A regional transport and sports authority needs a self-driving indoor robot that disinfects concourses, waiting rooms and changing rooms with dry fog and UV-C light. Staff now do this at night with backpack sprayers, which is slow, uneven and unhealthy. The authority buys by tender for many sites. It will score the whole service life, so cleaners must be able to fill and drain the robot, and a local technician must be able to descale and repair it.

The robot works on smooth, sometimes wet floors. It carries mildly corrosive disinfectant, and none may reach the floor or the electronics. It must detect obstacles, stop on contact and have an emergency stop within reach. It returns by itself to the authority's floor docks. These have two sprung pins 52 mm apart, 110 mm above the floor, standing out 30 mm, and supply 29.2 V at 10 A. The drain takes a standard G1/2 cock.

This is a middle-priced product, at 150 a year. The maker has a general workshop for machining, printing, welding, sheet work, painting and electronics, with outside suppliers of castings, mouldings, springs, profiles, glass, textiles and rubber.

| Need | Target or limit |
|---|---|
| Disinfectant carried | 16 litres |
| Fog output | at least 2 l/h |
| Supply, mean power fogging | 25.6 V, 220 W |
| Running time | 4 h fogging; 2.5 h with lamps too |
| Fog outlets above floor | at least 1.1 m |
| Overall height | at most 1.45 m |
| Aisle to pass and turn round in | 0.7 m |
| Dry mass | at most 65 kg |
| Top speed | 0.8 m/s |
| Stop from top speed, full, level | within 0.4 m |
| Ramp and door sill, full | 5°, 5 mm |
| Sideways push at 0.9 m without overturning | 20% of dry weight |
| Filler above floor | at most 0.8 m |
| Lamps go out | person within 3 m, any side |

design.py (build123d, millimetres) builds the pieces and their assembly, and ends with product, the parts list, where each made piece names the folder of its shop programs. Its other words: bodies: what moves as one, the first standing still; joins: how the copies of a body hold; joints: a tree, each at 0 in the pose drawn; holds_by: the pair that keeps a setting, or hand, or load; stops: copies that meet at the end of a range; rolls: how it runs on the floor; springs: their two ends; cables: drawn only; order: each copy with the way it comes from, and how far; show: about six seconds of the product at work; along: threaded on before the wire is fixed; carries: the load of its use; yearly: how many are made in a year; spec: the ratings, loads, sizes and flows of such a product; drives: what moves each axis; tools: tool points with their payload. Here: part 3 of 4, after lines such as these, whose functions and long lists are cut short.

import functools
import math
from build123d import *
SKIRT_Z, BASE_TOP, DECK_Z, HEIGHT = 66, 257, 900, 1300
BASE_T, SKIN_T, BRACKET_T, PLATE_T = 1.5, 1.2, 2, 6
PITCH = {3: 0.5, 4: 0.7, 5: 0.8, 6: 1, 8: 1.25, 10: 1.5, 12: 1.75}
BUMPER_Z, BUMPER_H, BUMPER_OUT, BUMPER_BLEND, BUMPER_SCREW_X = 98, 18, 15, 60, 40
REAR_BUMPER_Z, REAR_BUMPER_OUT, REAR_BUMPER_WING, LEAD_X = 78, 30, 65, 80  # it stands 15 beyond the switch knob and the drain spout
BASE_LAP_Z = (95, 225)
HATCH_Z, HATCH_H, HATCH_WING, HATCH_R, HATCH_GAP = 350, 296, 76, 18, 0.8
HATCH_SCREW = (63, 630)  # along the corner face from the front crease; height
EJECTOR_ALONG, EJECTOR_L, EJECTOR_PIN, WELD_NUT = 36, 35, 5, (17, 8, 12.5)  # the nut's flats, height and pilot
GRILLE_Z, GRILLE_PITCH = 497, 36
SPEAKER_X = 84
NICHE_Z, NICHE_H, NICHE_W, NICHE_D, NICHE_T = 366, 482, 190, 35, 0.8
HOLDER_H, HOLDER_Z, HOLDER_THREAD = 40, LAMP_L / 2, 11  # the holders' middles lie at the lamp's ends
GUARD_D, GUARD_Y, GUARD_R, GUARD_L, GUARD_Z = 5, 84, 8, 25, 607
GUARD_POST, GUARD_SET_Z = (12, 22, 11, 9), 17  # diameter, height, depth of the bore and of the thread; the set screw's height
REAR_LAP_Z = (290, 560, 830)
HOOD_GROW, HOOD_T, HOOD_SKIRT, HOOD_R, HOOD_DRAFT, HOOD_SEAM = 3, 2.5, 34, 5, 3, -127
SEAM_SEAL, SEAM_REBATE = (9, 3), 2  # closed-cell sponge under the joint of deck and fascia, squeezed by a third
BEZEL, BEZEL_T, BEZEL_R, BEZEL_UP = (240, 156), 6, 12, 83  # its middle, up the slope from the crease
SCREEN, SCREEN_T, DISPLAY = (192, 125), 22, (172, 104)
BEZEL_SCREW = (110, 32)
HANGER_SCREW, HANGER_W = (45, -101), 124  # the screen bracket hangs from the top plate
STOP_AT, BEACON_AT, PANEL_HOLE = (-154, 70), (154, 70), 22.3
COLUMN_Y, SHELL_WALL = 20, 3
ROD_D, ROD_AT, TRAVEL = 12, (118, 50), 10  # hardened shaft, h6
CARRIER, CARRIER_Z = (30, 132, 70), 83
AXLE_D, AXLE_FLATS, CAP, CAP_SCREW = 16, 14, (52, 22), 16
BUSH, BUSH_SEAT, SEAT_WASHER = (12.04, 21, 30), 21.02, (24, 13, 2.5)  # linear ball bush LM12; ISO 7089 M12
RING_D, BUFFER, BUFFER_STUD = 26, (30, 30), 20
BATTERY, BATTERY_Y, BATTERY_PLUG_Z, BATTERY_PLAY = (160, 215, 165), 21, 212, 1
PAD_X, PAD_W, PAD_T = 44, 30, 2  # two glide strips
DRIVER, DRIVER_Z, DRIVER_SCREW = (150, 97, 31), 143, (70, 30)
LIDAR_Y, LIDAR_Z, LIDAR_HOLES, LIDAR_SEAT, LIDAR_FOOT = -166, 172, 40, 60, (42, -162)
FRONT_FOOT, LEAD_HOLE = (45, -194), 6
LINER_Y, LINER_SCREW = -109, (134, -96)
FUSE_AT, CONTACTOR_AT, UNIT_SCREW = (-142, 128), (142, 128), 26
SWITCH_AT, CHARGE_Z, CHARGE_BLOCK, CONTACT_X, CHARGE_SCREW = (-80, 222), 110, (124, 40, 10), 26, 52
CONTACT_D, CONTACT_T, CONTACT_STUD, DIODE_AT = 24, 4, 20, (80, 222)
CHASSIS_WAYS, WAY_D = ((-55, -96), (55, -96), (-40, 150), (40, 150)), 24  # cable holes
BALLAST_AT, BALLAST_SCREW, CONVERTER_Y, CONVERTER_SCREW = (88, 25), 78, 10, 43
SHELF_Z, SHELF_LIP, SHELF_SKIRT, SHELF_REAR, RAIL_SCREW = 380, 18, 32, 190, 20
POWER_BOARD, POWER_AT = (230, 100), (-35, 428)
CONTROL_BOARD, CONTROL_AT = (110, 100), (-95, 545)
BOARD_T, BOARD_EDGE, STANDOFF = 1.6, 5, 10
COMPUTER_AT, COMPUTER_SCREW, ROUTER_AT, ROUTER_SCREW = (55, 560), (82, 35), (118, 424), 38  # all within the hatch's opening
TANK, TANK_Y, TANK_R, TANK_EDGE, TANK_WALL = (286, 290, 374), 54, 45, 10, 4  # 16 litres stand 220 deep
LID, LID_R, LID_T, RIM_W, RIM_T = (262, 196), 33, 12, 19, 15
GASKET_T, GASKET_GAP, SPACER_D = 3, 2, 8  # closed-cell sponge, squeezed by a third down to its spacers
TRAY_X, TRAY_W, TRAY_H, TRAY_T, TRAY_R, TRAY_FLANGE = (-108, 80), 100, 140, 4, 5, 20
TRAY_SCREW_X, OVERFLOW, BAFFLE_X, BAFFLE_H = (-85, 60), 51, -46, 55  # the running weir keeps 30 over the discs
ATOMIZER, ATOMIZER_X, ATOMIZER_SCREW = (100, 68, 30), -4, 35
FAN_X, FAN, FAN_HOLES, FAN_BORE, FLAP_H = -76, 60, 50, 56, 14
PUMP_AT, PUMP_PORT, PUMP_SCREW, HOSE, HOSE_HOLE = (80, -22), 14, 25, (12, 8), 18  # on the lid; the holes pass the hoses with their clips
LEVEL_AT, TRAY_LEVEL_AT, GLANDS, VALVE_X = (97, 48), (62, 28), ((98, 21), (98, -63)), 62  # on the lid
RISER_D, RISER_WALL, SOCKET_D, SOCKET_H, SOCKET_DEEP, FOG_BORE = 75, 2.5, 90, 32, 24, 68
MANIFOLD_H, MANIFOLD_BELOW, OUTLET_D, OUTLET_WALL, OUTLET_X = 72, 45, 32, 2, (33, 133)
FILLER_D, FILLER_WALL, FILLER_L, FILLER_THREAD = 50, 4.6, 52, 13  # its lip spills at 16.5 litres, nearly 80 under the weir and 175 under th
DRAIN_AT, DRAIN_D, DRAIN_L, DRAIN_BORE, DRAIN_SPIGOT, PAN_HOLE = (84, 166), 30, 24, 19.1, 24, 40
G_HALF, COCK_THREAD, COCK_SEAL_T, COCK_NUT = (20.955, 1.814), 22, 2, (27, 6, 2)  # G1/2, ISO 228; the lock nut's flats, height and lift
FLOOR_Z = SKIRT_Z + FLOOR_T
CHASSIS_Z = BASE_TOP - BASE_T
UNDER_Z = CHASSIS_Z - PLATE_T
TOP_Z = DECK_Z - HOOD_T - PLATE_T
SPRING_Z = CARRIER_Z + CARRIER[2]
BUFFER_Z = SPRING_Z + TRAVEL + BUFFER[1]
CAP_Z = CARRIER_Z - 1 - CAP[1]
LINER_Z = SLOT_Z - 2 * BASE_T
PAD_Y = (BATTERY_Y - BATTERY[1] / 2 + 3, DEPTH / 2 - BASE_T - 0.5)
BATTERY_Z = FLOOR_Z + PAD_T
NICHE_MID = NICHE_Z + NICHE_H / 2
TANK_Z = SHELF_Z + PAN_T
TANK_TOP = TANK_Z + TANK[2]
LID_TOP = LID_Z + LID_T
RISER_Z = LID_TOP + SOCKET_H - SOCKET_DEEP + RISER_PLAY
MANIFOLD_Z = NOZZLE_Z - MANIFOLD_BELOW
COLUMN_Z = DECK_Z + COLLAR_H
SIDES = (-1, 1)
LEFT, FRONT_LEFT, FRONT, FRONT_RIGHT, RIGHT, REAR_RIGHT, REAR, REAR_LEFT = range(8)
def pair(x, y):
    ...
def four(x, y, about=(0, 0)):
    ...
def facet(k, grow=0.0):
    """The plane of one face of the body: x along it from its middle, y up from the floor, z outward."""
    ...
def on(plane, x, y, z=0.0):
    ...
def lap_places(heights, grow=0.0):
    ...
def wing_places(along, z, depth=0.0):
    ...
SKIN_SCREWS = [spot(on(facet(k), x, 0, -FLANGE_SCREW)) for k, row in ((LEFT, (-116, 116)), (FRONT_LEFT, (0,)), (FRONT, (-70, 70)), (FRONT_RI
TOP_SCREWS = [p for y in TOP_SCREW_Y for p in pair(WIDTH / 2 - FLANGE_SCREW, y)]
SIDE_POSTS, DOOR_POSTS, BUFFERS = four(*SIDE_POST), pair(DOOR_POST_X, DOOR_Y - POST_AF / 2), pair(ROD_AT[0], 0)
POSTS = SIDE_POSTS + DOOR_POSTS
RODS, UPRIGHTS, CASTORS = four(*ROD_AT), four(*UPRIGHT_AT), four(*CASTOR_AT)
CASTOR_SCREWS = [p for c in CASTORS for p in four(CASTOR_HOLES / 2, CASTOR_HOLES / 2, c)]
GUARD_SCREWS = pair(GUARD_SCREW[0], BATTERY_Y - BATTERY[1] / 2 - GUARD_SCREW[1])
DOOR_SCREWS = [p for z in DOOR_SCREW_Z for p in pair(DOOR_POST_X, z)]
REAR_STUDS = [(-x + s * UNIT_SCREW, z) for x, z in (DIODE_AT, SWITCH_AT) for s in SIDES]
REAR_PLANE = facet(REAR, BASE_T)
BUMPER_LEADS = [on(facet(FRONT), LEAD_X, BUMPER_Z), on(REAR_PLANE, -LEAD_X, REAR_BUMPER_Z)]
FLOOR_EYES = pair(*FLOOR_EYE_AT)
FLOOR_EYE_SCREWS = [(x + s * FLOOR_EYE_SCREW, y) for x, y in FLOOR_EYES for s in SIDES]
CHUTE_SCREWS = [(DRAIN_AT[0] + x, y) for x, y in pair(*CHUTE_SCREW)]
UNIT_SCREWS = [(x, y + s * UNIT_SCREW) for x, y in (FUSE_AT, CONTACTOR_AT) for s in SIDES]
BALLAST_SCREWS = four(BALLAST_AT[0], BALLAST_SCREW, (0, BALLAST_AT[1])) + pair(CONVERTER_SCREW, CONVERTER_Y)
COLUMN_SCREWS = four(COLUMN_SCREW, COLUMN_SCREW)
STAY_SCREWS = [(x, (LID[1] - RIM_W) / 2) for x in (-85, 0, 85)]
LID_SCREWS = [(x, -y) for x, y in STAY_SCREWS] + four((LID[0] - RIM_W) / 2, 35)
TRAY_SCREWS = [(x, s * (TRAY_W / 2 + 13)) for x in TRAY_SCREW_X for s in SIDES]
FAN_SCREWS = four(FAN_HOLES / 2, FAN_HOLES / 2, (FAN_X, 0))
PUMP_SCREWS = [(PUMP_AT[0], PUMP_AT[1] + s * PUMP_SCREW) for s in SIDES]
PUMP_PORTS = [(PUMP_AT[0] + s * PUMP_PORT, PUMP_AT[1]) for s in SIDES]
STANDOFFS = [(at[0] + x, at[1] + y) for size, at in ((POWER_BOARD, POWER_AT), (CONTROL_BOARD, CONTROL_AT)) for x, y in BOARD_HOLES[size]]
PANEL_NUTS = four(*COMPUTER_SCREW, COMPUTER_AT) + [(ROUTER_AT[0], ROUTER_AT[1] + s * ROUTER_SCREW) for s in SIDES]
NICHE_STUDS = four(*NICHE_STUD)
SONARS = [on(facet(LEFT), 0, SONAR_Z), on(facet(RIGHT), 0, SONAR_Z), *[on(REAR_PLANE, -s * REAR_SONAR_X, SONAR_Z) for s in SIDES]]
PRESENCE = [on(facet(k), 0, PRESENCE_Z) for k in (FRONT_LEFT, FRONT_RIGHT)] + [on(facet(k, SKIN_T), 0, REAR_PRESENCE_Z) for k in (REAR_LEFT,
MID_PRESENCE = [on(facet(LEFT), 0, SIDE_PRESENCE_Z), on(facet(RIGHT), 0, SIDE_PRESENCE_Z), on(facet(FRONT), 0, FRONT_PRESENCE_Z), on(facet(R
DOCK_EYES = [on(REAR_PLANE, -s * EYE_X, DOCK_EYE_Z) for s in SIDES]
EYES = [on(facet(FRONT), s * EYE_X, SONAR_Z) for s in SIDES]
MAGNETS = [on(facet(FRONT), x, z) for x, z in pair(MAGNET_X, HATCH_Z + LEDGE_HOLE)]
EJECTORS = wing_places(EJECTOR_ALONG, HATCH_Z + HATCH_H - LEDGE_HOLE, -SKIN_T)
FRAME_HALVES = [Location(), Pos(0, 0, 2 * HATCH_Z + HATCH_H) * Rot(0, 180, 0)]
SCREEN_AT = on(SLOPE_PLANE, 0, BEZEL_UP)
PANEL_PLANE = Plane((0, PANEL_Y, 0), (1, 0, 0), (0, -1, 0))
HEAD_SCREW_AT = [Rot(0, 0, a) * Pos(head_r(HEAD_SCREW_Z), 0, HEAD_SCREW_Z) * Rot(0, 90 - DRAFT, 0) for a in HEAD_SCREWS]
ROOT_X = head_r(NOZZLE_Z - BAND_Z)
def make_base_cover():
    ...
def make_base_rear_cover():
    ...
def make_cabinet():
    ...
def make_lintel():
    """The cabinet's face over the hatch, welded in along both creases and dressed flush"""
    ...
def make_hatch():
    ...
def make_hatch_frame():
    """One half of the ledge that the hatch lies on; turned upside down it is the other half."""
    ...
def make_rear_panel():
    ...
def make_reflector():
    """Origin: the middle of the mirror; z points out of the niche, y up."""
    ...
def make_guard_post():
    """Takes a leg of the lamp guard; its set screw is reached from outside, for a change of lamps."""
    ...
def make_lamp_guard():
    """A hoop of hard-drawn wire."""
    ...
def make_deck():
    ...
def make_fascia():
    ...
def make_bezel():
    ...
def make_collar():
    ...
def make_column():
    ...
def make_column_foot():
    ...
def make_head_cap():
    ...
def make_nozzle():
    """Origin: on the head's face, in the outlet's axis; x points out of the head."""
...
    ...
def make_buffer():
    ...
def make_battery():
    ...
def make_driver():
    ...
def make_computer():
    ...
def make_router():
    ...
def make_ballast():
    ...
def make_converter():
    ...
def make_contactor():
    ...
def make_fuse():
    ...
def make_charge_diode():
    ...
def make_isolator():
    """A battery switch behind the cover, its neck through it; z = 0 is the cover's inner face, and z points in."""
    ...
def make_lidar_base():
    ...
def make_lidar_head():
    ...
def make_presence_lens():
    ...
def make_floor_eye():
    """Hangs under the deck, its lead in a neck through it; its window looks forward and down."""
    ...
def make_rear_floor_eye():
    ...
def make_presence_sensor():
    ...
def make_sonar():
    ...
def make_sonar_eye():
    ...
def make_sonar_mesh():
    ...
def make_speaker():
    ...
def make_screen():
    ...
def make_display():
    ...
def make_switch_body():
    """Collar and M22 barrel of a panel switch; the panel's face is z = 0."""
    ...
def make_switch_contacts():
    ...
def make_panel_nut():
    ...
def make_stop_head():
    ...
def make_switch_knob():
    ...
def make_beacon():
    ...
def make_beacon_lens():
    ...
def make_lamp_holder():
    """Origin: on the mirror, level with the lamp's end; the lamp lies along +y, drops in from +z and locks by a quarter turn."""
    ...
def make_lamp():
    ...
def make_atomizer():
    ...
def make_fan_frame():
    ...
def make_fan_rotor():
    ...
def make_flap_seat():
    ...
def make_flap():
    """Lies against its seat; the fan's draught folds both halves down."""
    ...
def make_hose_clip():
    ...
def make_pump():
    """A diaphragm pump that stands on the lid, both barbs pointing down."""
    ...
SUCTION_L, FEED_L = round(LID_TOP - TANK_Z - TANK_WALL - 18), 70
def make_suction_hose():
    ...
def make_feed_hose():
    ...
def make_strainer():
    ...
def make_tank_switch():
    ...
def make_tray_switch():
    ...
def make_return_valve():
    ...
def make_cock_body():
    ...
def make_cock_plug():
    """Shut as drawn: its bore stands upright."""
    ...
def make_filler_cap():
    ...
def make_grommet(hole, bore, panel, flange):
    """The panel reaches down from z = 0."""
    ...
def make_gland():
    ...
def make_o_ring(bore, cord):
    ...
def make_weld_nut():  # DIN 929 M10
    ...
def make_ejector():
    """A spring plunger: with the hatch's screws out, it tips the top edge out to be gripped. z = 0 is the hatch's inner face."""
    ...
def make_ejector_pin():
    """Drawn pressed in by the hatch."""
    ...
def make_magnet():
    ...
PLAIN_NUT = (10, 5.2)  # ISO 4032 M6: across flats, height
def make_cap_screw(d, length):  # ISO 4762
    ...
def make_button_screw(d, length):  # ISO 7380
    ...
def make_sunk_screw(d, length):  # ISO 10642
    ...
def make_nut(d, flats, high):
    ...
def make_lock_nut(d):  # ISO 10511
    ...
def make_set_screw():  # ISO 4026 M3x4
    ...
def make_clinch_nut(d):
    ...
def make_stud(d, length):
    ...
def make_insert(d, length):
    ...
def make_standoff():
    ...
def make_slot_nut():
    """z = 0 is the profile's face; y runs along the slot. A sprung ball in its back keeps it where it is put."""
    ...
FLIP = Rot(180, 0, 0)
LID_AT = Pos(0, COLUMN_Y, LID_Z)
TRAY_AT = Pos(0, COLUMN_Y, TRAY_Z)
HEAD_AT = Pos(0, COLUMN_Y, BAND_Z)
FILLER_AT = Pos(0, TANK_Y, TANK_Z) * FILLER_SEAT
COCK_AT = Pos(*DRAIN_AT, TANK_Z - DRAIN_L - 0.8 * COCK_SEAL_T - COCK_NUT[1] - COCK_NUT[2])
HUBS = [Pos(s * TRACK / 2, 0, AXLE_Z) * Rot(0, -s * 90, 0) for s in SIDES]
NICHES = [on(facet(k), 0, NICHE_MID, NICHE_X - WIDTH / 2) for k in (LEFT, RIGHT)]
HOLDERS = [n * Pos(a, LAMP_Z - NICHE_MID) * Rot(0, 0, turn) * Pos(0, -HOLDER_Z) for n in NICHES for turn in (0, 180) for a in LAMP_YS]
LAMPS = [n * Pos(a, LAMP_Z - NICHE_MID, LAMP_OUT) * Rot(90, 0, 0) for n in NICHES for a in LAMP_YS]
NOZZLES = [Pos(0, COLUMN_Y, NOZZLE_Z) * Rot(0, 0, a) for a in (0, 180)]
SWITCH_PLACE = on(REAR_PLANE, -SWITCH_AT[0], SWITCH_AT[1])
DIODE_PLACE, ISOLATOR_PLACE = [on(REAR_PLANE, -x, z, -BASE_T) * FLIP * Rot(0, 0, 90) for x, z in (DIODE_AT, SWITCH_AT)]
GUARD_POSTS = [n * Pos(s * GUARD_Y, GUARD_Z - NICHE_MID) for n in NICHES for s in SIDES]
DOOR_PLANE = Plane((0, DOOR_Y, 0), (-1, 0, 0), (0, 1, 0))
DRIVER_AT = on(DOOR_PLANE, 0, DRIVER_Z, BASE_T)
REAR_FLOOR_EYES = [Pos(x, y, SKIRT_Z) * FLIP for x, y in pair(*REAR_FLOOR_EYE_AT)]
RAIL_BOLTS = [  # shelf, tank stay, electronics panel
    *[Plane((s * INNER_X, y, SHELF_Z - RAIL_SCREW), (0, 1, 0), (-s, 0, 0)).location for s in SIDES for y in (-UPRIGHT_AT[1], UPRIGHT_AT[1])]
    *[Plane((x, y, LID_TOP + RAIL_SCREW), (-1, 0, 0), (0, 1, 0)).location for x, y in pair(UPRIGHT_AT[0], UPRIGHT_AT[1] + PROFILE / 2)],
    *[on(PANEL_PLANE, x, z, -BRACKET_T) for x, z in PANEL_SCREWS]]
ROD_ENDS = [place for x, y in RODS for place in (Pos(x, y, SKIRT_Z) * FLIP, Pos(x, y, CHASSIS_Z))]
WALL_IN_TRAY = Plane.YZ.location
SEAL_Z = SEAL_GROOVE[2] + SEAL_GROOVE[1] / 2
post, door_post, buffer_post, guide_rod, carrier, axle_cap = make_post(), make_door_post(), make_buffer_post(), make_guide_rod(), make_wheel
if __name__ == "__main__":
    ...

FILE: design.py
    spring, seat_washer, rod_washer, stop_ring, bush, buffer, pad = make_spring(), ring(*SEAT_WASHER), ring(12, 6.4, 1.6), make_stop_ring(), make_bush(), make_buffer(), make_battery_pad()
    stator, rotor, tyre, brake, lining = make_hub_stator(), make_hub_rotor(), make_tyre(), make_hub_brake(), make_hub_lining()
    castor_plate, castor_fork, castor_wheel, castor_axle = make_castor_plate(), make_castor_fork(), make_castor_wheel(), make_castor_axle()
    upright, reflector, guard, holder, lamp = make_upright(), make_reflector(), make_lamp_guard(), make_lamp_holder(), make_lamp()
    contact, grommet, ballast, slot_nut, standoff = make_charge_contact(), make_grommet(WAY_D, WAY_D - 4, PLATE_T, 2), make_ballast(), make_slot_nut(), make_standoff()
    sonar, eye, mesh, magnet, gland, nozzle, outlet = make_sonar(), make_sonar_eye(), make_sonar_mesh(), make_magnet(), make_gland(), make_nozzle(), make_outlet_pipe()
    nozzle_seal, hatch_frame = make_o_ring(31.6, 2), make_hatch_frame()
    presence, lens, floor_eye, rear_floor_eye, lead_grommet = make_presence_sensor(), make_presence_lens(), make_floor_eye(), make_rear_floor_eye(), make_grommet(LEAD_HOLE, 4, BASE_T, 1.5)
    weld_nut, ejector, ejector_pin, hose_clip = make_weld_nut(), make_ejector(), make_ejector_pin(), make_hose_clip()
    guard_post, set_screw, spacer, washer = make_guard_post(), make_set_screw(), ring(SPACER_D, 5.3, GASKET_GAP), ring(10, 5.3, 1)
    assembly = Compound(children=[
        Pos(0, 0, SKIRT_Z) * make_base_plate(),  # Base plate-1
        *[Pos(x, y, SKIRT_Z) * castor_plate for x, y in CASTORS],  # Castor plate
        *[Pos(x, y, SKIRT_Z) * castor_fork for x, y in CASTORS],  # Castor fork
        *[Pos(x, y, SKIRT_Z) * Pos(CASTOR_AXLE) * Rot(0, 90, 0) * castor_axle for x, y in CASTORS],  # Castor axle
        *[Pos(x, y, SKIRT_Z) * Pos(CASTOR_AXLE) * Rot(0, 90, 0) * castor_wheel for x, y in CASTORS],  # Castor wheel
        *[Pos(x, y, SKIRT_Z - 3) * FLIP * make_button_screw(5, 8) for x, y in CASTOR_SCREWS],  # Castor screw
        *[Pos(x, y, FLOOR_Z) * post for x, y in SIDE_POSTS],  # Post
        *[Pos(x, y, FLOOR_Z) * door_post for x, y in DOOR_POSTS],  # Door post
        *[Pos(x, y, SKIRT_Z) * FLIP * make_button_screw(6, 16) for x, y in POSTS],  # Post screw
        *[Pos(x, y, FLOOR_Z) * guide_rod for x, y in RODS],  # Guide rod
        *[place * rod_washer for place in ROD_ENDS],  # Rod washer
        *[place * Pos(0, 0, 1.6) * make_nut(6, *PLAIN_NUT) for place in ROD_ENDS],  # Rod nut
        *[Pos(x, y, FLOOR_Z) * stop_ring for x, y in RODS],  # Stop ring
        *[Pos(s * ROD_AT[0], 0, CARRIER_Z) * carrier for s in SIDES],  # Wheel carrier
        *[Pos(x, y, z) * bush for z in (CARRIER_Z + 0.5, SPRING_Z - 0.5 - BUSH[2]) for x, y in RODS],  # Guide bush
        *[place * stator for place in HUBS],  # Hub motor stator
        *[place * rotor for place in HUBS],  # Hub motor rotor
        *[place * tyre for place in HUBS],  # Tyre
        *[place * brake for place in HUBS],  # Hub brake
        *[place * lining for place in HUBS],  # Hub brake lining
        *[Pos(s * ROD_AT[0], 0, CAP_Z) * axle_cap for s in SIDES],  # Axle cap
        *[Pos(x, y, CAP_Z) * FLIP * make_cap_screw(8, 40) for x, y in four(ROD_AT[0], CAP_SCREW)],  # Axle screw
        *[Pos(x, y, SPRING_Z) * seat_washer for x, y in RODS],  # Spring seat
        *[Pos(x, y, SPRING_Z + SEAT_WASHER[2]) * spring for x, y in RODS],  # Wheel spring
        *[Pos(x, y, BUFFER_Z) * buffer_post for x, y in BUFFERS],  # Buffer post
        *[Pos(x, y, BUFFER_Z) * buffer for x, y in BUFFERS],  # Bump stop
        *[Pos(x, y, FLOOR_Z) * pad for x, y in pair(PAD_X, PAD_Y[0])],  # Battery pad
        Pos(0, BATTERY_Y, BATTERY_Z) * make_battery(),  # Battery-1
        Pos(0, BATTERY_Y, FLOOR_Z) * make_battery_guard(),  # Battery guard-1
        DOOR_PLANE.location * make_battery_door(),  # Battery door-1
        *[Pos(x, y, FLOOR_Z + BASE_T) * make_button_screw(4, 6) for x, y in GUARD_SCREWS],  # Guard screw
        *[on(DOOR_PLANE, x, z, BASE_T) * make_button_screw(4, 10) for x, z in DOOR_SCREWS],  # Door screw
        *[DRIVER_AT * Pos(x, y, -BASE_T) * make_stud(4, 10) for x, y in four(*DRIVER_SCREW)],  # Driver stud
        DRIVER_AT * make_driver(),  # Motor driver-1
        *[DRIVER_AT * Pos(x, y, 3) * make_lock_nut(4) for x, y in four(*DRIVER_SCREW)],  # Driver nut
        Pos(*FUSE_AT, FLOOR_Z) * make_fuse(),  # Main fuse-1
        Pos(*CONTACTOR_AT, FLOOR_Z) * make_contactor(),  # Contactor-1
        *[place * rear_floor_eye for place in REAR_FLOOR_EYES],  # Rear floor sensor
        Pos(0, 0, FLOOR_Z) * make_front_bracket(),  # Front bracket-1
        *[Pos(x, y, FLOOR_Z + 2) * make_button_screw(4, 6) for x, y in UNIT_SCREWS + pair(*FRONT_FOOT)],  # Floor screw
        *[on(facet(FRONT), s * BUMPER_SCREW_X, BUMPER_Z, -BASE_T - BRACKET_T) * FLIP * make_clinch_nut(4) for s in SIDES],  # Bracket nut
        Pos(0, LIDAR_Y, SKIRT_Z) * make_lidar_bracket(),  # Lidar bracket-1
        *[Pos(x, y, SKIRT_Z - BRACKET_T) * FLIP * make_button_screw(4, 6) for x, y in pair(*LIDAR_FOOT)],  # Lidar foot screw
        Pos(0, LIDAR_Y, LIDAR_Z) * make_lidar_base(),  # Lidar base-1
        Pos(0, LIDAR_Y, LIDAR_Z) * make_lidar_head(),  # Lidar head-1
        *[Pos(x, y, LIDAR_Z - BRACKET_T) * FLIP * make_button_screw(3, 6) for x, y in four(LIDAR_HOLES / 2, LIDAR_HOLES / 2, (0, LIDAR_Y))],  # Lidar screw
        Pos(0, 0, UNDER_Z) * make_chassis_deck(),  # Chassis deck-1
        *[Pos(x, y, CHASSIS_Z) * make_sunk_screw(6, 20) for x, y in POSTS + BUFFERS],  # Deck screw
        *[Pos(x, y, CHASSIS_Z) * grommet for x, y in CHASSIS_WAYS],  # Grommet
        Pos(0, 0, LINER_Z) * make_slot_liner(),  # Slot liner-1
        *[Pos(x, y, UNDER_Z - BASE_T) * FLIP * make_button_screw(4, 8) for x, y in pair(*LINER_SCREW)],  # Liner screw
        *[Pos(x, y, UNDER_Z) * floor_eye for x, y in FLOOR_EYES],  # Front floor sensor
        *[Pos(x, y, UNDER_Z - 2) * FLIP * make_button_screw(4, 8) for x, y in FLOOR_EYE_SCREWS],  # Floor sensor screw
        *[Pos(x, y, CHASSIS_Z) * upright for x, y in UPRIGHTS],  # Upright
        *[Pos(x, y, UNDER_Z) * FLIP * make_button_screw(5, 20) for x, y in UPRIGHTS],  # Upright screw
        *[Pos(s * BALLAST_AT[0], BALLAST_AT[1], CHASSIS_Z) * ballast for s in SIDES],  # Lamp ballast
        Pos(0, CONVERTER_Y, CHASSIS_Z) * make_converter(),  # Converter-1
        *[Pos(x, y, CHASSIS_Z + 2) * make_button_screw(4, 8) for x, y in BALLAST_SCREWS],  # Ballast screw
        Pos(DRAIN_AT[0], 0, CHASSIS_Z) * make_chute(),  # Drain chute-1
        *[Pos(x, y, CHASSIS_Z + 4) * make_button_screw(4, 10) for x, y in CHUTE_SCREWS],  # Chute screw
        Location() * make_base_cover(),  # Base cover-1
        *[place * Pos(0, 0, -BASE_T) * FLIP * make_clinch_nut(4) for place in lap_places(BASE_LAP_Z)],  # Base nut
        *[on(facet(FRONT), s * BUMPER_SCREW_X, BUMPER_Z) * make_button_screw(4, 8) for s in SIDES],  # Front screw
        *[place * lead_grommet for place in BUMPER_LEADS],  # Lead grommet
        Pos(0, 0, BUMPER_Z) * make_bumper(),  # Bumper-1
        *[place * sonar for place in SONARS],  # Sonar
        *[place * eye for place in EYES],  # Front sonar
        *[place * mesh for place in EYES],  # Front sonar mesh
        Location() * make_base_rear_cover(),  # Base rear cover-1
        *[place * make_button_screw(4, 6) for place in lap_places(BASE_LAP_Z, BASE_T)],  # Base rear screw
        Pos(0, 0, REAR_BUMPER_Z) * make_rear_bumper(),  # Rear bumper-1
        *[place * eye for place in DOCK_EYES],  # Dock receiver
        *[place * mesh for place in DOCK_EYES],  # Dock receiver window
        on(REAR_PLANE, 0, CHARGE_Z) * make_charge_block(),  # Charging block-1
        *[on(REAR_PLANE, s * CONTACT_X, CHARGE_Z, CHARGE_BLOCK[2] - CONTACT_T + 1) * contact for s in SIDES],  # Charging contact
        *[on(REAR_PLANE, s * CONTACT_X, CHARGE_Z, -depth) * FLIP * make_nut(6, *PLAIN_NUT) for depth in (0, PLAIN_NUT[1]) for s in SIDES],  # Contact nut
        *[on(REAR_PLANE, s * CHARGE_SCREW, CHARGE_Z, -BASE_T) * FLIP * make_button_screw(4, 10) for s in SIDES],  # Block screw

        *[on(REAR_PLANE, x, z) * FLIP * make_stud(4, 10) for x, z in REAR_STUDS[:2]],  # Diode stud
        DIODE_PLACE * make_charge_diode(),  # Charging diode-1
        *[on(REAR_PLANE, x, z, -BASE_T - 2) * FLIP * make_lock_nut(4) for x, z in REAR_STUDS[:2]],  # Diode nut
        *[on(REAR_PLANE, x, z) * FLIP * make_stud(4, 10) for x, z in REAR_STUDS[2:]],  # Switch stud
        ISOLATOR_PLACE * make_isolator(),  # Main switch body-1
        SWITCH_PLACE * make_switch_knob(),  # Main switch knob-1
        *[on(REAR_PLANE, x, z, -BASE_T - 2) * FLIP * make_lock_nut(4) for x, z in REAR_STUDS[2:]],  # Main switch nut
        Pos(0, 0, SHELF_Z) * make_shelf(),  # Tank shelf-1
        *[place * slot_nut for place in RAIL_BOLTS],  # Slot nut
        *[place * Pos(0, 0, BRACKET_T) * make_button_screw(5, 8) for place in RAIL_BOLTS],  # Frame screw
        Pos(0, TANK_Y, TANK_Z) * make_drip_pan(),  # Drip pan-1
        Pos(0, TANK_Y, TANK_Z) * make_tank(),  # Tank-1
        Pos(0, COLUMN_Y, TANK_TOP) * make_tank_rim(),  # Tank rim-1
        *[LID_AT * Pos(x, y, -GASKET_GAP) * make_insert(5, 10) for x, y in LID_SCREWS + STAY_SCREWS],  # Rim insert
        FILLER_AT * make_filler_neck(),  # Filler neck-1
        FILLER_AT * Pos(0, 0, FILLER_L) * make_filler_cap(),  # Filler cap-1
        Pos(*DRAIN_AT, TANK_Z) * make_drain_boss(),  # Drain boss-1
        COCK_AT * Pos(0, 0, COCK_NUT[1] + COCK_NUT[2]) * ring(27, 21, COCK_SEAL_T),  # Drain seal-1
        COCK_AT * Pos(0, 0, COCK_NUT[2]) * make_nut(G_HALF[0], *COCK_NUT[:2]),  # Drain cock nut-1
        COCK_AT * make_cock_body(),  # Drain cock body-1
        COCK_AT * make_cock_plug(),  # Drain cock plug-1
        Pos(0, COLUMN_Y, TANK_TOP + RIM_T) * make_lid_gasket(),  # Lid gasket-1
        *[LID_AT * Pos(x, y, -GASKET_GAP) * spacer for x, y in LID_SCREWS + STAY_SCREWS],  # Lid spacer
        LID_AT * make_lid(),  # Tank lid-1
        *[LID_AT * Pos(x, y, LID_T) * make_cap_screw(5, 25) for x, y in LID_SCREWS],  # Lid screw
        Pos(0, 0, LID_TOP) * make_tank_stay(),  # Tank stay-1
        *[LID_AT * Pos(x, y, LID_T + BRACKET_T) * make_cap_screw(5, 25) for x, y in STAY_SCREWS],  # Stay screw
        LID_AT * Pos(0, 0, LID_T) * make_riser_socket(),  # Riser socket-1
        Pos(0, COLUMN_Y, LID_TOP + SOCKET_H - SEAL_Z) * make_o_ring(74.5, 2.5),  # Riser seal-1
        TRAY_AT * make_tray(),  # Tray-1
        TRAY_AT * Pos(TRAY_X[0], 0, TRAY_T) * WALL_IN_TRAY * make_tray_end(),  # Tray end-1
        TRAY_AT * Pos(TRAY_X[1] - TRAY_T, 0, TRAY_T) * WALL_IN_TRAY * make_tray_weir(),  # Tray weir-1
        LID_AT * Pos(BAFFLE_X, 0) * WALL_IN_TRAY * make_baffle(),  # Baffle-1
        *[LID_AT * Pos(x, y) * FLIP * make_insert(4, 8) for x, y in TRAY_SCREWS],  # Lid insert
        *[LID_AT * Pos(x, y, -TRAY_T) * FLIP * make_cap_screw(4, 12) for x, y in TRAY_SCREWS],  # Tray screw
        TRAY_AT * Pos(ATOMIZER_X, 0, TRAY_T) * make_atomizer(),  # Atomizer-1
        *[TRAY_AT * Pos(ATOMIZER_X + s * ATOMIZER_SCREW, 0) * FLIP * make_button_screw(4, 12) for s in SIDES],  # Atomizer screw
        TRAY_AT * Pos(VALVE_X, 0) * Rot(0, 0, 90) * make_return_valve(),  # Return valve-1
        TRAY_AT * Pos(VALVE_X, 0, TRAY_T) * make_nut(12, 18, 6),  # Valve nut-1
        LID_AT * Pos(*LEVEL_AT) * make_tank_switch(),  # Tank float switch-1
        LID_AT * Pos(*TRAY_LEVEL_AT) * make_tray_switch(),  # Tray float switch-1
        *[LID_AT * Pos(x, y, LID_T) * gland for x, y in GLANDS],  # Gland
        LID_AT * Pos(FAN_X, 0, LID_T) * make_flap_seat(),  # Flap seat-1
        LID_AT * Pos(FAN_X, 0, LID_T + FLAP_H - 3) * make_flap(),  # Flap-1
        LID_AT * Pos(FAN_X, 0, LID_T + FLAP_H) * make_fan_frame(),  # Fan frame-1
        LID_AT * Pos(FAN_X, 0, LID_T + FLAP_H) * make_fan_rotor(),  # Fan rotor-1
        *[LID_AT * Pos(x, y, LID_T + FLAP_H + 25) * make_cap_screw(4, 50) for x, y in FAN_SCREWS],  # Fan screw
        LID_AT * Pos(*PUMP_AT, LID_T - GASKET_GAP) * make_pump_gasket(),  # Pump gasket-1
        LID_AT * Pos(*PUMP_AT, LID_T) * make_pump(),  # Pump-1
        *[LID_AT * Pos(x, y, LID_T + 4) * make_cap_screw(4, 12) for x, y in PUMP_SCREWS],  # Pump screw
        LID_AT * Pos(*PUMP_PORTS[0], LID_T - FEED_L) * make_feed_hose(),  # Feed hose-1
        LID_AT * Pos(*PUMP_PORTS[1], LID_T - SUCTION_L) * make_suction_hose(),  # Suction hose-1
        *[LID_AT * Pos(x, y, LID_T - 7) * hose_clip for x, y in PUMP_PORTS],  # Hose clip
        LID_AT * Pos(*PUMP_PORTS[1], LID_T - SUCTION_L) * make_strainer(),  # Strainer-1
        PANEL_PLANE.location * make_electronics_panel(),  # Electronics panel-1
        *[on(PANEL_PLANE, x, z, -BRACKET_T) * standoff for x, z in STANDOFFS],  # Standoff
        *[on(PANEL_PLANE, x, z, -BRACKET_T) * FLIP * make_clinch_nut(4) for x, z in PANEL_NUTS],  # Panel nut
        on(PANEL_PLANE, *POWER_AT, STANDOFF) * make_power_board(),  # Power board-1
        on(PANEL_PLANE, *CONTROL_AT, STANDOFF) * make_control_board(),  # Control board-1
        *[on(PANEL_PLANE, x, z, STANDOFF + BOARD_T) * make_button_screw(3, 6) for x, z in STANDOFFS],  # Board screw
        on(PANEL_PLANE, *COMPUTER_AT) * make_computer(),  # Computer-1
        on(PANEL_PLANE, *ROUTER_AT) * make_router(),  # Router-1
        *[on(PANEL_PLANE, x, z, 2) * make_button_screw(4, 8) for x, z in PANEL_NUTS],  # Computer screw
        Location() * make_cabinet(),  # Cabinet-1
        on(facet(FRONT), 0, HATCH_Z + HATCH_H, -SKIN_T) * make_lintel(),  # Cabinet lintel-1
        *[Pos(x, y, BASE_TOP + SKIN_T) * make_button_screw(4, 8) for x, y in SKIN_SCREWS],  # Skin screw
        *[place * Pos(0, 0, -SKIN_T) * FLIP * make_clinch_nut(4) for place in lap_places(REAR_LAP_Z) + [Pos(x, y, TOP_Z) for x, y in TOP_SCREWS]],  # Cabinet nut
        *[place * presence for place in PRESENCE + MID_PRESENCE],  # Presence sensor
        *[place * lens for place in PRESENCE + MID_PRESENCE],  # Presence lens
        *[n * Pos(x, y, NICHE_D + SKIN_T) * FLIP * make_stud(3, 8) for n in NICHES for x, y in NICHE_STUDS],  # Niche stud
        *[n * reflector for n in NICHES],  # Reflector
        *[n * Pos(x, y, NICHE_D - NICHE_T) * FLIP * make_lock_nut(3) for n in NICHES for x, y in NICHE_STUDS],  # Niche nut
        *[place * holder for place in HOLDERS],  # Lamp holder
        *[place * Pos(0, 10, -NICHE_T) * FLIP * make_button_screw(4, 10) for place in HOLDERS],  # Holder screw
        *[place * lamp for place in LAMPS],  # UV lamp
        *[n * Pos(0, GUARD_Z - NICHE_MID, NICHE_D + 1) * guard for n in NICHES],  # Lamp guard
        *[place * guard_post for place in GUARD_POSTS],  # Guard post
        *[place * Pos(0, 0, -NICHE_T) * FLIP * make_button_screw(4, 8) for place in GUARD_POSTS],  # Guard post screw
        *[place * Pos(0, GUARD_D / 2 + 4, GUARD_SET_Z) * Rot(-90, 0, 0) * set_screw for place in GUARD_POSTS],  # Guard set screw
        *[place * hatch_frame for place in FRAME_HALVES],  # Hatch frame
        *[place * FLIP * make_clinch_nut(3) for place in wing_places(*HATCH_SCREW, -2 * SKIN_T)],  # Hatch nut
        *[place * Pos(0, 0, -SKIN_T - 3) * magnet for place in MAGNETS],  # Hatch magnet
        *[place * Pos(0, 0, -SKIN_T) * FLIP * weld_nut for place in EJECTORS],  # Ejector nut
        *[place * ejector for place in EJECTORS],  # Hatch ejector
        *[place * ejector_pin for place in EJECTORS],  # Hatch ejector pin
        Location() * make_hatch(),  # Hatch-1
        *[place * make_button_screw(3, 6) for place in wing_places(*HATCH_SCREW)],  # Hatch screw
        *[on(facet(FRONT), s * SPEAKER_X, GRILLE_Z) * FLIP * make_stud(3, 10) for s in SIDES],  # Speaker stud
        on(facet(FRONT), 0, GRILLE_Z, -SKIN_T) * make_speaker(),  # Speaker-1
        *[on(facet(FRONT), s * SPEAKER_X, GRILLE_Z, -SKIN_T - 3) * FLIP * make_lock_nut(3) for s in SIDES],  # Speaker nut
        Location() * make_rear_panel(),  # Rear panel-1
        *[place * make_button_screw(4, 6) for place in lap_places(REAR_LAP_Z, SKIN_T)],  # Rear screw
        Pos(0, 0, TOP_Z) * make_top_plate(),  # Top plate-1
        Pos(0, HOOD_SEAM, TOP_Z + PLATE_T - SEAM_REBATE) * make_seam_seal(),  # Seam seal-1
        *[Pos(x, y, TOP_Z + PLATE_T) * make_sunk_screw(5, 20) for x, y in UPRIGHTS],  # Top plate screw
        *[Pos(x, y, TOP_Z + PLATE_T) * make_sunk_screw(4, 10) for x, y in TOP_SCREWS + pair(*HANGER_SCREW)],  # Top edge screw
        Location() * make_fascia(),  # Fascia-1
        *[Pos(x, y, TOP_Z - BRACKET_T) * FLIP * make_clinch_nut(4) for x, y in pair(*HANGER_SCREW)],  # Hanger nut
        SCREEN_AT * make_bezel(),  # Bezel-1
        *[SCREEN_AT * Pos(x, y) * FLIP * make_insert(3, 4) for x, y in four(*BEZEL_SCREW)],  # Bezel insert
        SCREEN_AT * make_screen(),  # Touchscreen-1
        SCREEN_AT * make_display(),  # Touchscreen glass-1
        SCREEN_AT * make_screen_bracket(),  # Screen bracket-1
        *[SCREEN_AT * Pos(x, y, BEZEL_T - SCREEN_T - BRACKET_T) * FLIP * make_button_screw(4, 8) for x, y in four(37.5, 37.5)],  # Screen screw
        *[SCREEN_AT * Pos(x, y, -HOOD_T - BRACKET_T) * FLIP * make_button_screw(3, 8) for x, y in four(*BEZEL_SCREW)],  # Bezel screw
        Pos(0, 0, DECK_Z) * make_deck(),  # Deck-1
        Pos(*STOP_AT, DECK_Z) * make_switch_body(),  # Stop button body-1
        Pos(*STOP_AT, DECK_Z) * make_stop_head(),  # Stop button head-1
        Pos(*STOP_AT, DECK_Z - HOOD_T) * make_panel_nut(),  # Stop button nut-1
        Pos(*STOP_AT, DECK_Z) * make_switch_contacts(),  # Stop button contacts-1
        Pos(*BEACON_AT, DECK_Z) * make_beacon(),  # Beacon-1
        Pos(*BEACON_AT, DECK_Z) * make_beacon_lens(),  # Beacon lens-1
        Pos(*BEACON_AT, DECK_Z - HOOD_T) * make_panel_nut(),  # Beacon nut-1
        Pos(0, COLUMN_Y, DECK_Z) * make_collar(),  # Collar-1
        Pos(0, COLUMN_Y, COLUMN_Z) * make_column(),  # Column-1
        Pos(0, COLUMN_Y, COLUMN_Z) * make_column_foot(),  # Column foot-1
        *[Pos(x, y + COLUMN_Y, COLUMN_Z + SHELL_WALL) * washer for x, y in COLUMN_SCREWS],  # Column washer
        *[Pos(x, y + COLUMN_Y, COLUMN_Z + SHELL_WALL + 1) * make_cap_screw(5, 40) for x, y in COLUMN_SCREWS],  # Column screw
        Pos(0, COLUMN_Y, RISER_Z) * make_riser(),  # Riser-1
        Pos(0, COLUMN_Y, MANIFOLD_Z) * make_manifold(),  # Manifold-1
        *[place * Pos(OUTLET_X[0], 0) * Rot(0, 90, 0) * outlet for place in NOZZLES],  # Outlet pipe
        HEAD_AT * make_head_cap(),  # Head cap-1
        *[HEAD_AT * place * Pos(0, 0, -SHELL_WALL - 0.25) * make_insert(3, 4) for place in HEAD_SCREW_AT],  # Head insert
        *[HEAD_AT * place * make_sunk_screw(3, 8) for place in HEAD_SCREW_AT],  # Head screw
        *[place * Pos(ROOT_X, 0) * nozzle for place in NOZZLES],  # Nozzle
        *[place * Pos(ROOT_X + 1.6, 0) * Rot(0, 90, 0) * nozzle_seal for place in NOZZLES],  # Nozzle seal
    ])


# ---------------------------------------------------------------- the product

def made(name, material, finish, **more):
    return {name: {"folder": name.lower().replace(" ", "_"), "material": material, "finish": finish, **more}}


def sold(what, parts):
    """The parts of one bought unit: name, material, finish, grams and, if it has any, threads."""
    return {name: {"bought": what, "material": material, "finish": finish, "grams": grams, **({"threads": threads} if threads else {})} for name, material, finish, grams, *threads in parts}


def standard(what, *names, **more):
    return {name: {"bought": what, **more} for name in names}


def thread(male, d, place, z0, z1, pitch=None):
    return {"male": male, "d": d, "pitch": pitch or PITCH[d], "from": [*place, z0], "to": [*place, z1]}


def copies(name, first, last=None):
    return [f"{name}-{k}" for k in (range(first, last + 1) if last else range(1, first + 1))]


def xyz(place):
    return [round(v, 4) for v in (place.position if isinstance(place, Location) else place)]


def out_of(place, way=1):
    return xyz(Plane(place).z_dir * way)


def put(names, way=None, travel=0, **more):
    return {"put": [names] if isinstance(names, str) else names, **({"from": list(way), "travel": travel} if way else {}), **more}


def each(names, places, travel, way=1):
    """Copies that each come in along their own place's z."""
    return [put(name, out_of(place, way), travel) for name, place in zip(names, places)]


def group(name, *steps):
    return {"group": name, "steps": list(steps)}


def joined(names, to, how):
    return [[name, to if isinstance(to, str) else to[k * len(to) // len(names)], how] for k, name in enumerate(names)]


ABOVE, BELOW, AHEAD, BEHIND = (0, 0, 1), (0, 0, -1), (0, -1, 0), (0, 1, 0)
BLACK, WHITE, GLOSS = "#1b1c1e paint", "#ece9e2 paint", "#0b0c0e paint"
STEEL, ALLOY = "steel DC01", "aluminium 6061-T6"
HANDS = ("right", "left")  # the robot's own, at -x and +x
CORNERS = ("front right", "rear right", "front left", "rear left")
M22 = (22, (0, 0))

PIECES = {
    **made("Base plate", "mild steel S235", BLACK),
    **made("Chassis deck", ALLOY, "aluminium"),
    **made("Post", ALLOY, "aluminium"),
    **made("Door post", ALLOY, "aluminium"),
    **made("Buffer post", ALLOY, "aluminium"),
    **made("Guide rod", "hardened shaft steel", "steel"),
    **made("Wheel carrier", ALLOY, "aluminium"),
    **made("Axle cap", ALLOY, "aluminium"),
    **made("Wheel spring", "spring steel", "blackened steel"),
    **made("Stop ring", "rubber NBR", "black rubber"),
    **made("Battery pad", "PET", "white plastic"),
    **made("Battery guard", STEEL, "zinc steel"),
    **made("Battery door", STEEL, "zinc steel"),
    **made("Front bracket", STEEL, BLACK),
    **made("Lidar bracket", STEEL, BLACK),
    **made("Slot liner", STEEL, BLACK),
    **made("Base cover", STEEL, BLACK),
    **made("Base rear cover", STEEL, BLACK),
    **made("Charging block", "acetal (POM)", "black plastic"),
    **made("Charging contact", "brass C360", "nickel"),
    **made("Upright", "aluminium 6063-T6", "aluminium"),
    **made("Tank shelf", STEEL, "grey paint"),
    **made("Tank stay", STEEL, "grey paint"),
    **made("Electronics panel", "aluminium 5052-H32", "aluminium"),
    **made("Power board", "FR4", "green"),
    **made("Control board", "FR4", "green"),
    **made("Drip pan", "PP", "grey plastic"),
    **made("Drain chute", "PA12", "grey plastic"),
    **made("Tank", "HDPE", "#e4e6dc plastic"),
    **made("Tank rim", "HDPE", "#e4e6dc plastic"),
    **made("Filler neck", "HDPE", "#e4e6dc plastic", threads=[thread(True, FILLER_D, (0, 0), FILLER_L - FILLER_THREAD, FILLER_L, 3)]),
    **made("Drain boss", "HDPE", "#e4e6dc plastic"),
    **made("Lid gasket", "foam", "black rubber"),  # closed-cell EPDM sponge
    **made("Seam seal", "foam", "black rubber"),
    **{k: v for name in ("Tank lid", "Riser socket", "Tray", "Tray end", "Tray weir", "Baffle") for k, v in made(name, "PP", "#b9bcb4 plastic").items()},
    **{k: v for name in ("Riser", "Manifold", "Outlet pipe") for k, v in made(name, "PVC", "#5d646b plastic").items()},
    **{k: v for name in ("Cabinet", "Cabinet lintel", "Hatch", "Hatch frame", "Rear panel") for k, v in made(name, STEEL, WHITE).items()},
    **made("Reflector", "stainless steel 304", "stainless steel"),
    **made("Lamp guard", "stainless steel 304", "stainless steel"),
    **made("Guard post", "stainless steel 303", "stainless steel"),
    **made("Top plate", ALLOY, "aluminium"),
    **made("Screen bracket", STEEL, "zinc steel"),
    **{k: v for name in ("Deck", "Fascia", "Collar") for k, v in made(name, "ABS", GLOSS).items()},
    **{k: v for name in ("Bezel", "Column", "Column foot", "Head cap") for k, v in made(name, "ABS", WHITE).items()},
    **made("Nozzle", "PA12", GLOSS),
    **made("Pump gasket", "foam", "black rubber"),  # closed-cell EPDM sponge
    **sold("brushless hub motor 160 x 45, 24 V 200 W, 4.7 N m, Hall sensors and 4096-count encoder, with spring-applied brake 4 N m, 24 V 7 W", [
        ("Hub motor stator", "steel", "steel", 1350), ("Hub motor rotor", "aluminium", "black paint", 1050), ("Tyre", "rubber", "black rubber", 370),
        ("Hub brake", "steel", "zinc steel", 380), ("Hub brake lining", "phenolic laminate", "dark grey plastic", 25)]),
    **sold("twin-wheel swivel castor 42, plate 60 x 60, ball race, 50 kg", [
        ("Castor plate", "steel", "zinc steel", 110), ("Castor fork", "steel", "black paint", 70), ("Castor axle", "steel", "zinc steel", 13), ("Castor wheel", "polyurethane", "#1d262c plastic", 45)]),
    **sold("linear ball bush 12 x 21 x 30, standard, 410 N", [("Guide bush", "steel", "steel", 32)]),
    **sold("rubber buffer 30 x 30, one stud M8 x 20", [("Bump stop", "rubber", "black rubber", 40, thread(True, 8, (0, 0), 0, BUFFER_STUD))]),
    **sold("LiFePO4 battery 25.6 V 35 Ah, 100 A peak, with protection board and thermistor", [("Battery", "ABS", "#2b4f86 plastic", 7800)]),
    **sold("two-channel servo driver 24 V, 2 x 15 A, 30 A peak, CAN", [("Motor driver", "aluminium", "black paint", 420)]),
    **sold("bolt-down fuse holder with slow 50 A fuse, 32 V", [("Main fuse", "PA6", "black plastic", 45)]),
    **sold("ideal-diode charging module 32 V, with 15 A fuse", [("Charging diode", "PA6", "black plastic", 50)]),
    **sold("DC contactor 100 A, coil 24 V 6 W", [("Contactor", "PA6", "dark grey plastic", 290)]),
    **sold("2D lidar 25 m, 12 V 3 W, with its own spindle motor", [
        ("Lidar base", "aluminium", "black plastic", 90, *[thread(False, 3, p, 0, 6) for p in four(LIDAR_HOLES / 2, LIDAR_HOLES / 2)]), ("Lidar head", "PC", "#14161c plastic", 50)]),
    **sold("electronic ballast for three 20 W UV-C lamps, 24 V 66 W", [("Lamp ballast", "aluminium", "aluminium", 240)]),
    **sold("DC converter 24 V to 12 V, 72 W", [("Converter", "aluminium", "aluminium", 280)]),
    **sold("fanless navigation computer with inertial sensor, 12 V 20 W", [("Computer", "aluminium", "dark grey paint", 850)]),
    **sold("Wi-Fi and 4G router, 12 V 3 W", [("Router", "ABS", "black plastic", 110)]),
    **sold("pressure-sensitive safety edge 15 x 18, 990 long, self-adhesive, with 8k2 end resistor, 5 V", [("Bumper", "rubber EPDM", "black rubber", 275)]),
    **sold("pressure-sensitive safety edge 30 x 18, 370 long, self-adhesive, with 8k2 end resistor, 5 V", [("Rear bumper", "rubber EPDM", "black rubber", 190)]),
    **sold("push-in ultrasonic range sensor 17, 5 V, RS485", [("Sonar", "TPE", "black plastic", 6)]),
    **sold("push-in ultrasonic range sensor 13, 5 V, RS485", [("Front sonar", "TPE", "#b9b9b4 plastic", 3), ("Front sonar mesh", "PA6", "black plastic", 0.1)]),
    **sold("push-in thermal-array presence sensor 17, 5 m, 110 degrees, 24 V, relay contact closed while all is clear", [("Presence sensor", "TPE", "black plastic", 6), ("Presence lens", "HDPE", "black plastic", 0.1)]),
    **sold("push-in infrared docking receiver 13, 5 V, RS485", [("Dock receiver", "TPE", "black plastic", 3), ("Dock receiver window", "PC", "#14161c plastic", 0.1)]),
    **sold("time-of-flight floor sensor, 35 degree head, 1 m, 5 V, RS485", [("Front floor sensor", "PC", "black plastic", 14)]),
    **sold("push-in infrared floor sensor 17, 200 mm, 5 V, RS485", [("Rear floor sensor", "TPE", "black plastic", 6)]),
    **sold("boxed loudspeaker bar 150 x 42, 8 ohm 5 W", [("Speaker", "ABS", "dark grey plastic", 130)]),
    **sold("8 inch touchscreen module, 12 V 6 W, VESA 75", [
        ("Touchscreen", "aluminium", "black plastic", 480, *[thread(False, 4, p, BEZEL_T - SCREEN_T, BEZEL_T - SCREEN_T + 8) for p in four(37.5, 37.5)]), ("Touchscreen glass", "glass", "#cfeaf5 plastic", 90)]),
    **sold("emergency stop button 22 mm, low 31 mm head, twist release, 2 NC", [
        ("Stop button body", "PA6", "#e0500f plastic", 10, thread(True, *M22, -16, -0.5, 1.5)), ("Stop button head", "PA6", "#e0500f plastic", 9),
        ("Stop button nut", "PA6", "grey plastic", 4, thread(False, *M22, -6, 0, 1.5)), ("Stop button contacts", "PA6", "grey plastic", 28)]),
    **sold("rotary battery isolator 100 A, 48 V DC, M8 terminals", [("Main switch body", "PA6", "black plastic", 150), ("Main switch knob", "PA6", "red plastic", 8)]),
    **sold("LED beacon 40 mm, green, 24 V 1 W", [
        ("Beacon", "PA6", "#0f3a22 plastic", 18, thread(True, *M22, -18, -0.5, 1.5)), ("Beacon lens", "PC", "#5df2a0 plastic", 12)]),
    **sold("lock nut M22 x 1.5", [("Beacon nut", "PA6", "grey plastic", 4, thread(False, *M22, -6, 0, 1.5))]),
    **sold("G5 twist-lock lamp holder, 2 A", [("Lamp holder", "PC", "#d9d7d2 plastic", 18, thread(False, 4, (0, 10), 0, HOLDER_THREAD))]),
    **sold("germicidal UV-C lamp T5, G5 caps, 398 long, 20 W", [("UV lamp", "glass", "#cfc79c plastic", 45)]),
    **sold("ultrasonic fog head, six 20 mm discs, 1.7 MHz, 24 V 130 W, 2.4 l/h, with dry-run cut-out", [
        ("Atomizer", "stainless steel 316", "stainless steel", 620, *[thread(False, 4, p, 0, 9) for p in pair(ATOMIZER_SCREW, 0)])]),
    **sold("high-pressure fan 60 x 60 x 25 with sealed brushless motor, 24 V 6 W, 55 m3/h", [("Fan frame", "PBT", "black plastic", 50), ("Fan rotor", "PBT", "dark grey plastic", 30)]),
    **sold("non-return flap for a 60 mm fan", [("Flap seat", "PP", "grey plastic", 16), ("Flap", "silicone", "#dfe6e6 plastic", 1.3)]),
    **sold("diaphragm pump 24 V 8 W, 1.5 l/min, PP head", [("Pump", "PP", "dark grey plastic", 190)]),
    **sold("silicone hose 8 x 12", [("Feed hose", "silicone", "#dfe6e6 plastic", 5)]),
    **sold("silicone suction hose 8 x 12", [("Suction hose", "silicone", "#dfe6e6 plastic", 27)]),
    **sold("one-ear hose clip 12", [("Hose clip", "stainless steel 316", "stainless steel", 1)]),
    **sold("foot strainer for 8 mm hose", [("Strainer", "PP", "white plastic", 4)]),
    **sold("two-level float switch M10, 5 V", [("Tank float switch", "PP", "white plastic", 35, thread(True, 10, (0, 0), 0, LID_T))]),
    **sold("float switch M10, 5 V", [("Tray float switch", "PP", "white plastic", 14, thread(True, 10, (0, 0), 0, LID_T))]),
    **sold("potted solenoid valve M12 x 1, normally open, 24 V 5 W", [("Return valve", "PP", "white plastic", 70, thread(True, 12, (0, 0), 1, TRAY_T + 7, 1))]),
    **sold("angle drain cock G1/2 with a turned-down spout", [
        ("Drain cock body", "PP", "grey plastic", 40, thread(True, G_HALF[0], (0, 0), 0, COCK_THREAD, G_HALF[1])), ("Drain cock plug", "PP", "blue plastic", 10)]),
    **sold("lock nut G1/2", [("Drain cock nut", "PP", "grey plastic", 2, thread(False, G_HALF[0], (0, 0), 0, COCK_NUT[1], G_HALF[1]))]),
    **sold("screw cap 50 x 3 with sealing liner", [("Filler cap", "PP", "black plastic", 14, thread(False, FILLER_D, (0, 0), 2 - FILLER_THREAD, 0, 3))]),
    **sold("rubber grommet for a 24 mm hole, 6 mm panel", [("Grommet", "rubber", "black rubber", 3)]),
    **sold("rubber grommet for a 6 mm hole, 6 x 4, 1.5 mm panel", [("Lead grommet", "rubber", "black rubber", 0.2)]),
    **sold("long-stroke spring plunger M10 x 35, 10 mm stroke, 4 to 9 N", [
        ("Hatch ejector", "steel", "blackened steel", 14, thread(True, 10, (0, 0), -1, -EJECTOR_L - 1)), ("Hatch ejector pin", "acetal (POM)", "white plastic", 0.5)]),
    **sold("weld nut DIN 929 M10", [("Ejector nut", "steel", WHITE, 10, thread(False, 10, (0, 0), 0, WELD_NUT[1]))]),
    **sold("flat seal 21 x 27 x 2 for G1/2", [("Drain seal", "rubber EPDM", "black rubber", 0.5)]),
    **sold("spacer 5.3 x 8 x 2", [("Lid spacer", "stainless steel 316", "stainless steel", 0.4)]),
    **sold("T-slot nut M5, slot 6, with sprung ball", [("Slot nut", "steel", "zinc steel", 3, thread(False, 5, (0, 0), -0.6, -5.7))]),
    **standard("GLAND M12", "Gland"),
    **standard("ORING 74.5x2.5", "Riser seal", material="rubber FKM"),
    **standard("ORING 31.6x2", "Nozzle seal", material="rubber FKM"),
    **standard("MAGNET 10x3", "Hatch magnet"),
    **standard("ISO7380 M3x6", "Lidar screw", "Board screw"),
    **standard("ISO7380 M3x8", "Bezel screw"),
    **standard("ISO7380 M3x6", "Hatch screw", finish="blackened steel"),
    **standard("ISO7380 M4x8", "Liner screw", "Floor sensor screw", "Ballast screw", "Front screw", "Skin screw", "Computer screw", "Guard post screw", "Screen screw"),
    **standard("ISO7380 M4x6", "Floor screw", "Guard screw", "Lidar foot screw", "Base rear screw", "Rear screw"),
    **standard("ISO7380 M4x10", "Block screw", "Holder screw", "Door screw", "Chute screw"),
    **standard("ISO7380 M5x8", "Castor screw", "Frame screw"),
    **standard("ISO7380 M5x20", "Upright screw"),
    **standard("ISO7380 M6x16", "Post screw"),
    **standard("ISO7380 M4x12", "Atomizer screw", material="stainless steel 316", finish="stainless steel"),
    **standard("ISO4762 M4x12", "Pump screw", "Tray screw", material="stainless steel 316", finish="stainless steel"),
    **standard("ISO4762 M4x50", "Fan screw", material="stainless steel 316", finish="stainless steel"),
    **standard("ISO4762 M5x25", "Lid screw", "Stay screw", material="stainless steel 316", finish="stainless steel"),
    **standard("ISO4035 M12x1", "Valve nut", material="stainless steel 316", finish="stainless steel"),
    **standard("ISO4026 M3x4", "Guard set screw", material="stainless steel 316", finish="stainless steel"),
    **standard("ISO7089 M5", "Column washer"),
    **standard("ISO7089 M6", "Rod washer"),
    **standard("ISO7089 M12", "Spring seat"),
    **standard("ISO4032 M6", "Rod nut"),
    **standard("ISO4762 M5x40", "Column screw"),
    **standard("ISO4762 M8x40", "Axle screw"),
    **standard("ISO10642 M3x8", "Head screw"),
    **standard("ISO10642 M4x10", "Top edge screw"),
    **standard("ISO10642 M5x20", "Top plate screw"),
    **standard("ISO10642 M6x20", "Deck screw"),
    **standard("ISO10511 M3", "Niche nut", "Speaker nut"),
    **standard("ISO10511 M4", "Driver nut", "Diode nut", "Main switch nut"),
    **standard("ISO4032 M6", "Contact nut"),
    **standard("CLINCH M3", "Hatch nut"),
    **standard("CLINCH M4", "Bracket nut", "Base nut", "Panel nut", "Cabinet nut", "Hanger nut"),
    **standard("STUD M3x8", "Niche stud", finish=WHITE),  # flush studs are pressed in before the powder coat
    **standard("STUD M3x10", "Speaker stud", finish=WHITE),
    **standard("STUD M4x10", "Diode stud", "Switch stud", finish=BLACK),
    **standard("STUD M4x10", "Driver stud"),
    **standard("STANDOFF M3x12", "Standoff"),
    **standard("INSERT M3x4", "Bezel insert", "Head insert"),
    **standard("INSERT M4x8", "Lid insert", material="stainless steel 316", finish="stainless steel"),
    **standard("INSERT M5x10", "Rim insert", material="stainless steel 316", finish="stainless steel"),
}


def wheel_steps(k):
    """One drive wheel in its carrier; k is 1 or 2."""
    hub = [f"{name}-{k}" for name in ("Hub motor stator", "Hub motor rotor", "Tyre", "Hub brake", "Hub brake lining")]
    return group(f"wheel {k}", put(f"Wheel carrier-{k}"), put(copies("Guide bush", 2 * k - 1, 2 * k), BELOW, 35), put(copies("Guide bush", 2 * k + 3, 2 * k + 4), ABOVE, 35),
                 put(hub, BELOW, 130), put(f"Axle cap-{k}", BELOW, 30), put(copies("Axle screw", 2 * k - 1, 2 * k), BELOW, 40))


def rod_ends(first, way):
    """Washers and nuts on the rods' lower ends (first = 1) or upper ends (2)."""
    return [put([f"{name}-{k}" for k in range(first, 9, 2)], way, 15) for name in ("Rod washer", "Rod nut")]


def sensors(name, window, places, first=1):
    return [put([f"{name}-{k}", f"{window}-{k}"], out_of(place), 14) for k, place in enumerate(places, first)]


def niche_steps(k):
    """One lamp niche with its holders and posts; k is 1 or 2."""
    out, back = out_of(NICHES[k - 1]), out_of(NICHES[k - 1], -1)
    return group(f"niche {k}", put(f"Reflector-{k}"), put(copies("Lamp holder", 6 * k - 5, 6 * k) + copies("Guard post", 2 * k - 1, 2 * k), out, 45),
                 put(copies("Holder screw", 6 * k - 5, 6 * k) + copies("Guard post screw", 2 * k - 1, 2 * k), back, 14))


def lamp_steps(k):
    """The lamps and the guard of one niche, from outside."""
    out = out_of(NICHES[k - 1])
    return [*[put(f"UV lamp-{n}", out, 30, turn={"at": xyz(LAMPS[n - 1]), "axis": list(ABOVE), "angle": 90}) for n in range(3 * k - 2, 3 * k + 1)],
            put(f"Lamp guard-{k}", out, 30), put(copies("Guard set screw", 2 * k - 1, 2 * k), path=[[0, 0, 8], [30 * v for v in out]])]


SCREEN_OUT, SCREEN_IN = out_of(SCREEN_AT), out_of(SCREEN_AT, -1)
# The screws and nuts of castors, posts, rods, axle caps, brackets and frame go in with medium threadlocker.
# The axle screws are tightened to 8 N m and no more, as the axles are hollow.
# Tank, battery, lidar, boards, computer and lamps go in last, by the ways that they are changed.
ORDER = [
    put("Base plate-1"),
    *[put([f"Castor plate-{k}", f"Castor fork-{k}", f"Castor wheel-{k}", f"Castor axle-{k}"], BELOW, 20) for k in range(1, 5)],
    put(copies("Castor screw", 16), BELOW, 9), put(copies("Rear floor sensor", 2), BELOW, 14),
    put(copies("Post", 4) + copies("Door post", 2) + copies("Guide rod", 4), ABOVE, 20), put(copies("Post screw", 6), BELOW, 20), *rod_ends(1, BELOW), put(copies("Stop ring", 4), ABOVE, 200),
    wheel_steps(1), put("@wheel 1", ABOVE, 270), wheel_steps(2), put("@wheel 2", ABOVE, 270),
    put(copies("Spring seat", 4), ABOVE, 120), put(copies("Wheel spring", 4), ABOVE, 120),
    put(copies("Battery pad", 2), ABOVE, 200), put("Battery guard-1", ABOVE, 200), put(copies("Guard screw", 2), ABOVE, 12),
    group("front bracket", put("Front bracket-1"), put(copies("Bracket nut", 2), BEHIND, 8)),
    put("@front bracket", ABOVE, 20), put(["Main fuse-1", "Contactor-1"], ABOVE, 190), put(copies("Floor screw", 6), ABOVE, 12),

    group("frame", put("Chassis deck-1"), put(copies("Grommet", 4), ABOVE, 15), put(copies("Upright", 4), ABOVE, 20), put(copies("Upright screw", 4), BELOW, 25),
          put(copies("Buffer post", 2), BELOW, 20), put(copies("Deck screw", 7, 8), ABOVE, 25), put(copies("Bump stop", 2), BELOW, 25),
          put(copies("Front floor sensor", 2), BELOW, 12), put(copies("Floor sensor screw", 4), BELOW, 12), put("Slot liner-1", BELOW, 60), put(copies("Liner screw", 2), BELOW, 12)),
    put("@frame", ABOVE, 110), *rod_ends(2, ABOVE), put(copies("Deck screw", 6), ABOVE, 25),
    put([*copies("Lamp ballast", 2), "Converter-1"], ABOVE, 30), put(copies("Ballast screw", 6), ABOVE, 12),
    group("base cover", put("Base cover-1"), *each(copies("Base nut", 4), lap_places(BASE_LAP_Z), 8, -1)),
    put("@base cover", ABOVE, 840), put(copies("Front screw", 2), AHEAD, 12), put("Lead grommet-1", AHEAD, 8), put("Bumper-1", AHEAD, 360),
    *each(copies("Sonar", 2), SONARS, 14), *sensors("Front sonar", "Front sonar mesh", EYES),
    put("Drain chute-1", ABOVE, 20), put(copies("Chute screw", 2), ABOVE, 14),
    put(copies("Slot nut", 4) + copies("Slot nut", 7, 8), ABOVE, 560), put(copies("Slot nut", 5, 6) + copies("Slot nut", 9, 10), ABOVE, 220),
    put("Tank shelf-1", ABOVE, 650), *each(copies("Frame screw", 4), RAIL_BOLTS, 12),
    group("electronics", put("Electronics panel-1"), put(copies("Standoff", len(STANDOFFS)) + copies("Panel nut", 6), BEHIND, 15)),
    put("@electronics", ABOVE, 650), put(copies("Frame screw", 7, 10), AHEAD, 12),
    niche_steps(1), niche_steps(2),
    # lintel, hatch frames and their nuts are welded in before the cabinet is coated
    *[group(f"ledge {k}", put(f"Hatch frame-{k}"), put(f"Ejector nut-{k}", out_of(place, -1), 10)) for k, place in enumerate(EJECTORS, 1)],
    group("cabinet", put("Cabinet-1"), put("Cabinet lintel-1", AHEAD, 20), put("@ledge 1", BEHIND, 430), put("@ledge 2", BEHIND, 430), *each(copies("Hatch nut", 2), wing_places(*HATCH_SCREW), 8, -1),
          *[put([f"Hatch ejector-{k}", f"Hatch ejector pin-{k}"], out_of(place), 40) for k, place in enumerate(EJECTORS, 1)],
          *each(copies("Cabinet nut", 6), lap_places(REAR_LAP_Z), 8, -1), put(copies("Cabinet nut", 7, 10), BELOW, 8),
          put(copies("Niche stud", 4), out_of(NICHES[0]), 12), put(copies("Niche stud", 5, 8), out_of(NICHES[1]), 12), put(copies("Hatch magnet", 2), BEHIND, 8),
          put("@niche 1", path=[[60, 0, 0], [0, 0, 540]]), put(copies("Niche nut", 4), out_of(NICHES[0], -1), 10),
          put("@niche 2", path=[[-60, 0, 0], [0, 0, 540]]), put(copies("Niche nut", 5, 8), out_of(NICHES[1], -1), 10)),
    put("@cabinet", ABOVE, 670), put(copies("Skin screw", 8), ABOVE, 650), *sensors("Presence sensor", "Presence lens", PRESENCE[:2]), *sensors("Presence sensor", "Presence lens", MID_PRESENCE[:3], 5),
    group("screen", put("Screen bracket-1"), put(copies("Hanger nut", 2), BELOW, 8), put(["Touchscreen-1", "Touchscreen glass-1"], SCREEN_OUT, 25), put(copies("Screen screw", 4), SCREEN_IN, 12)),
    group("bezel", put("Bezel-1"), put(copies("Bezel insert", 4), SCREEN_IN, 8)),
    group("top plate", put("Top plate-1"), put("Seam seal-1", ABOVE, 8)),
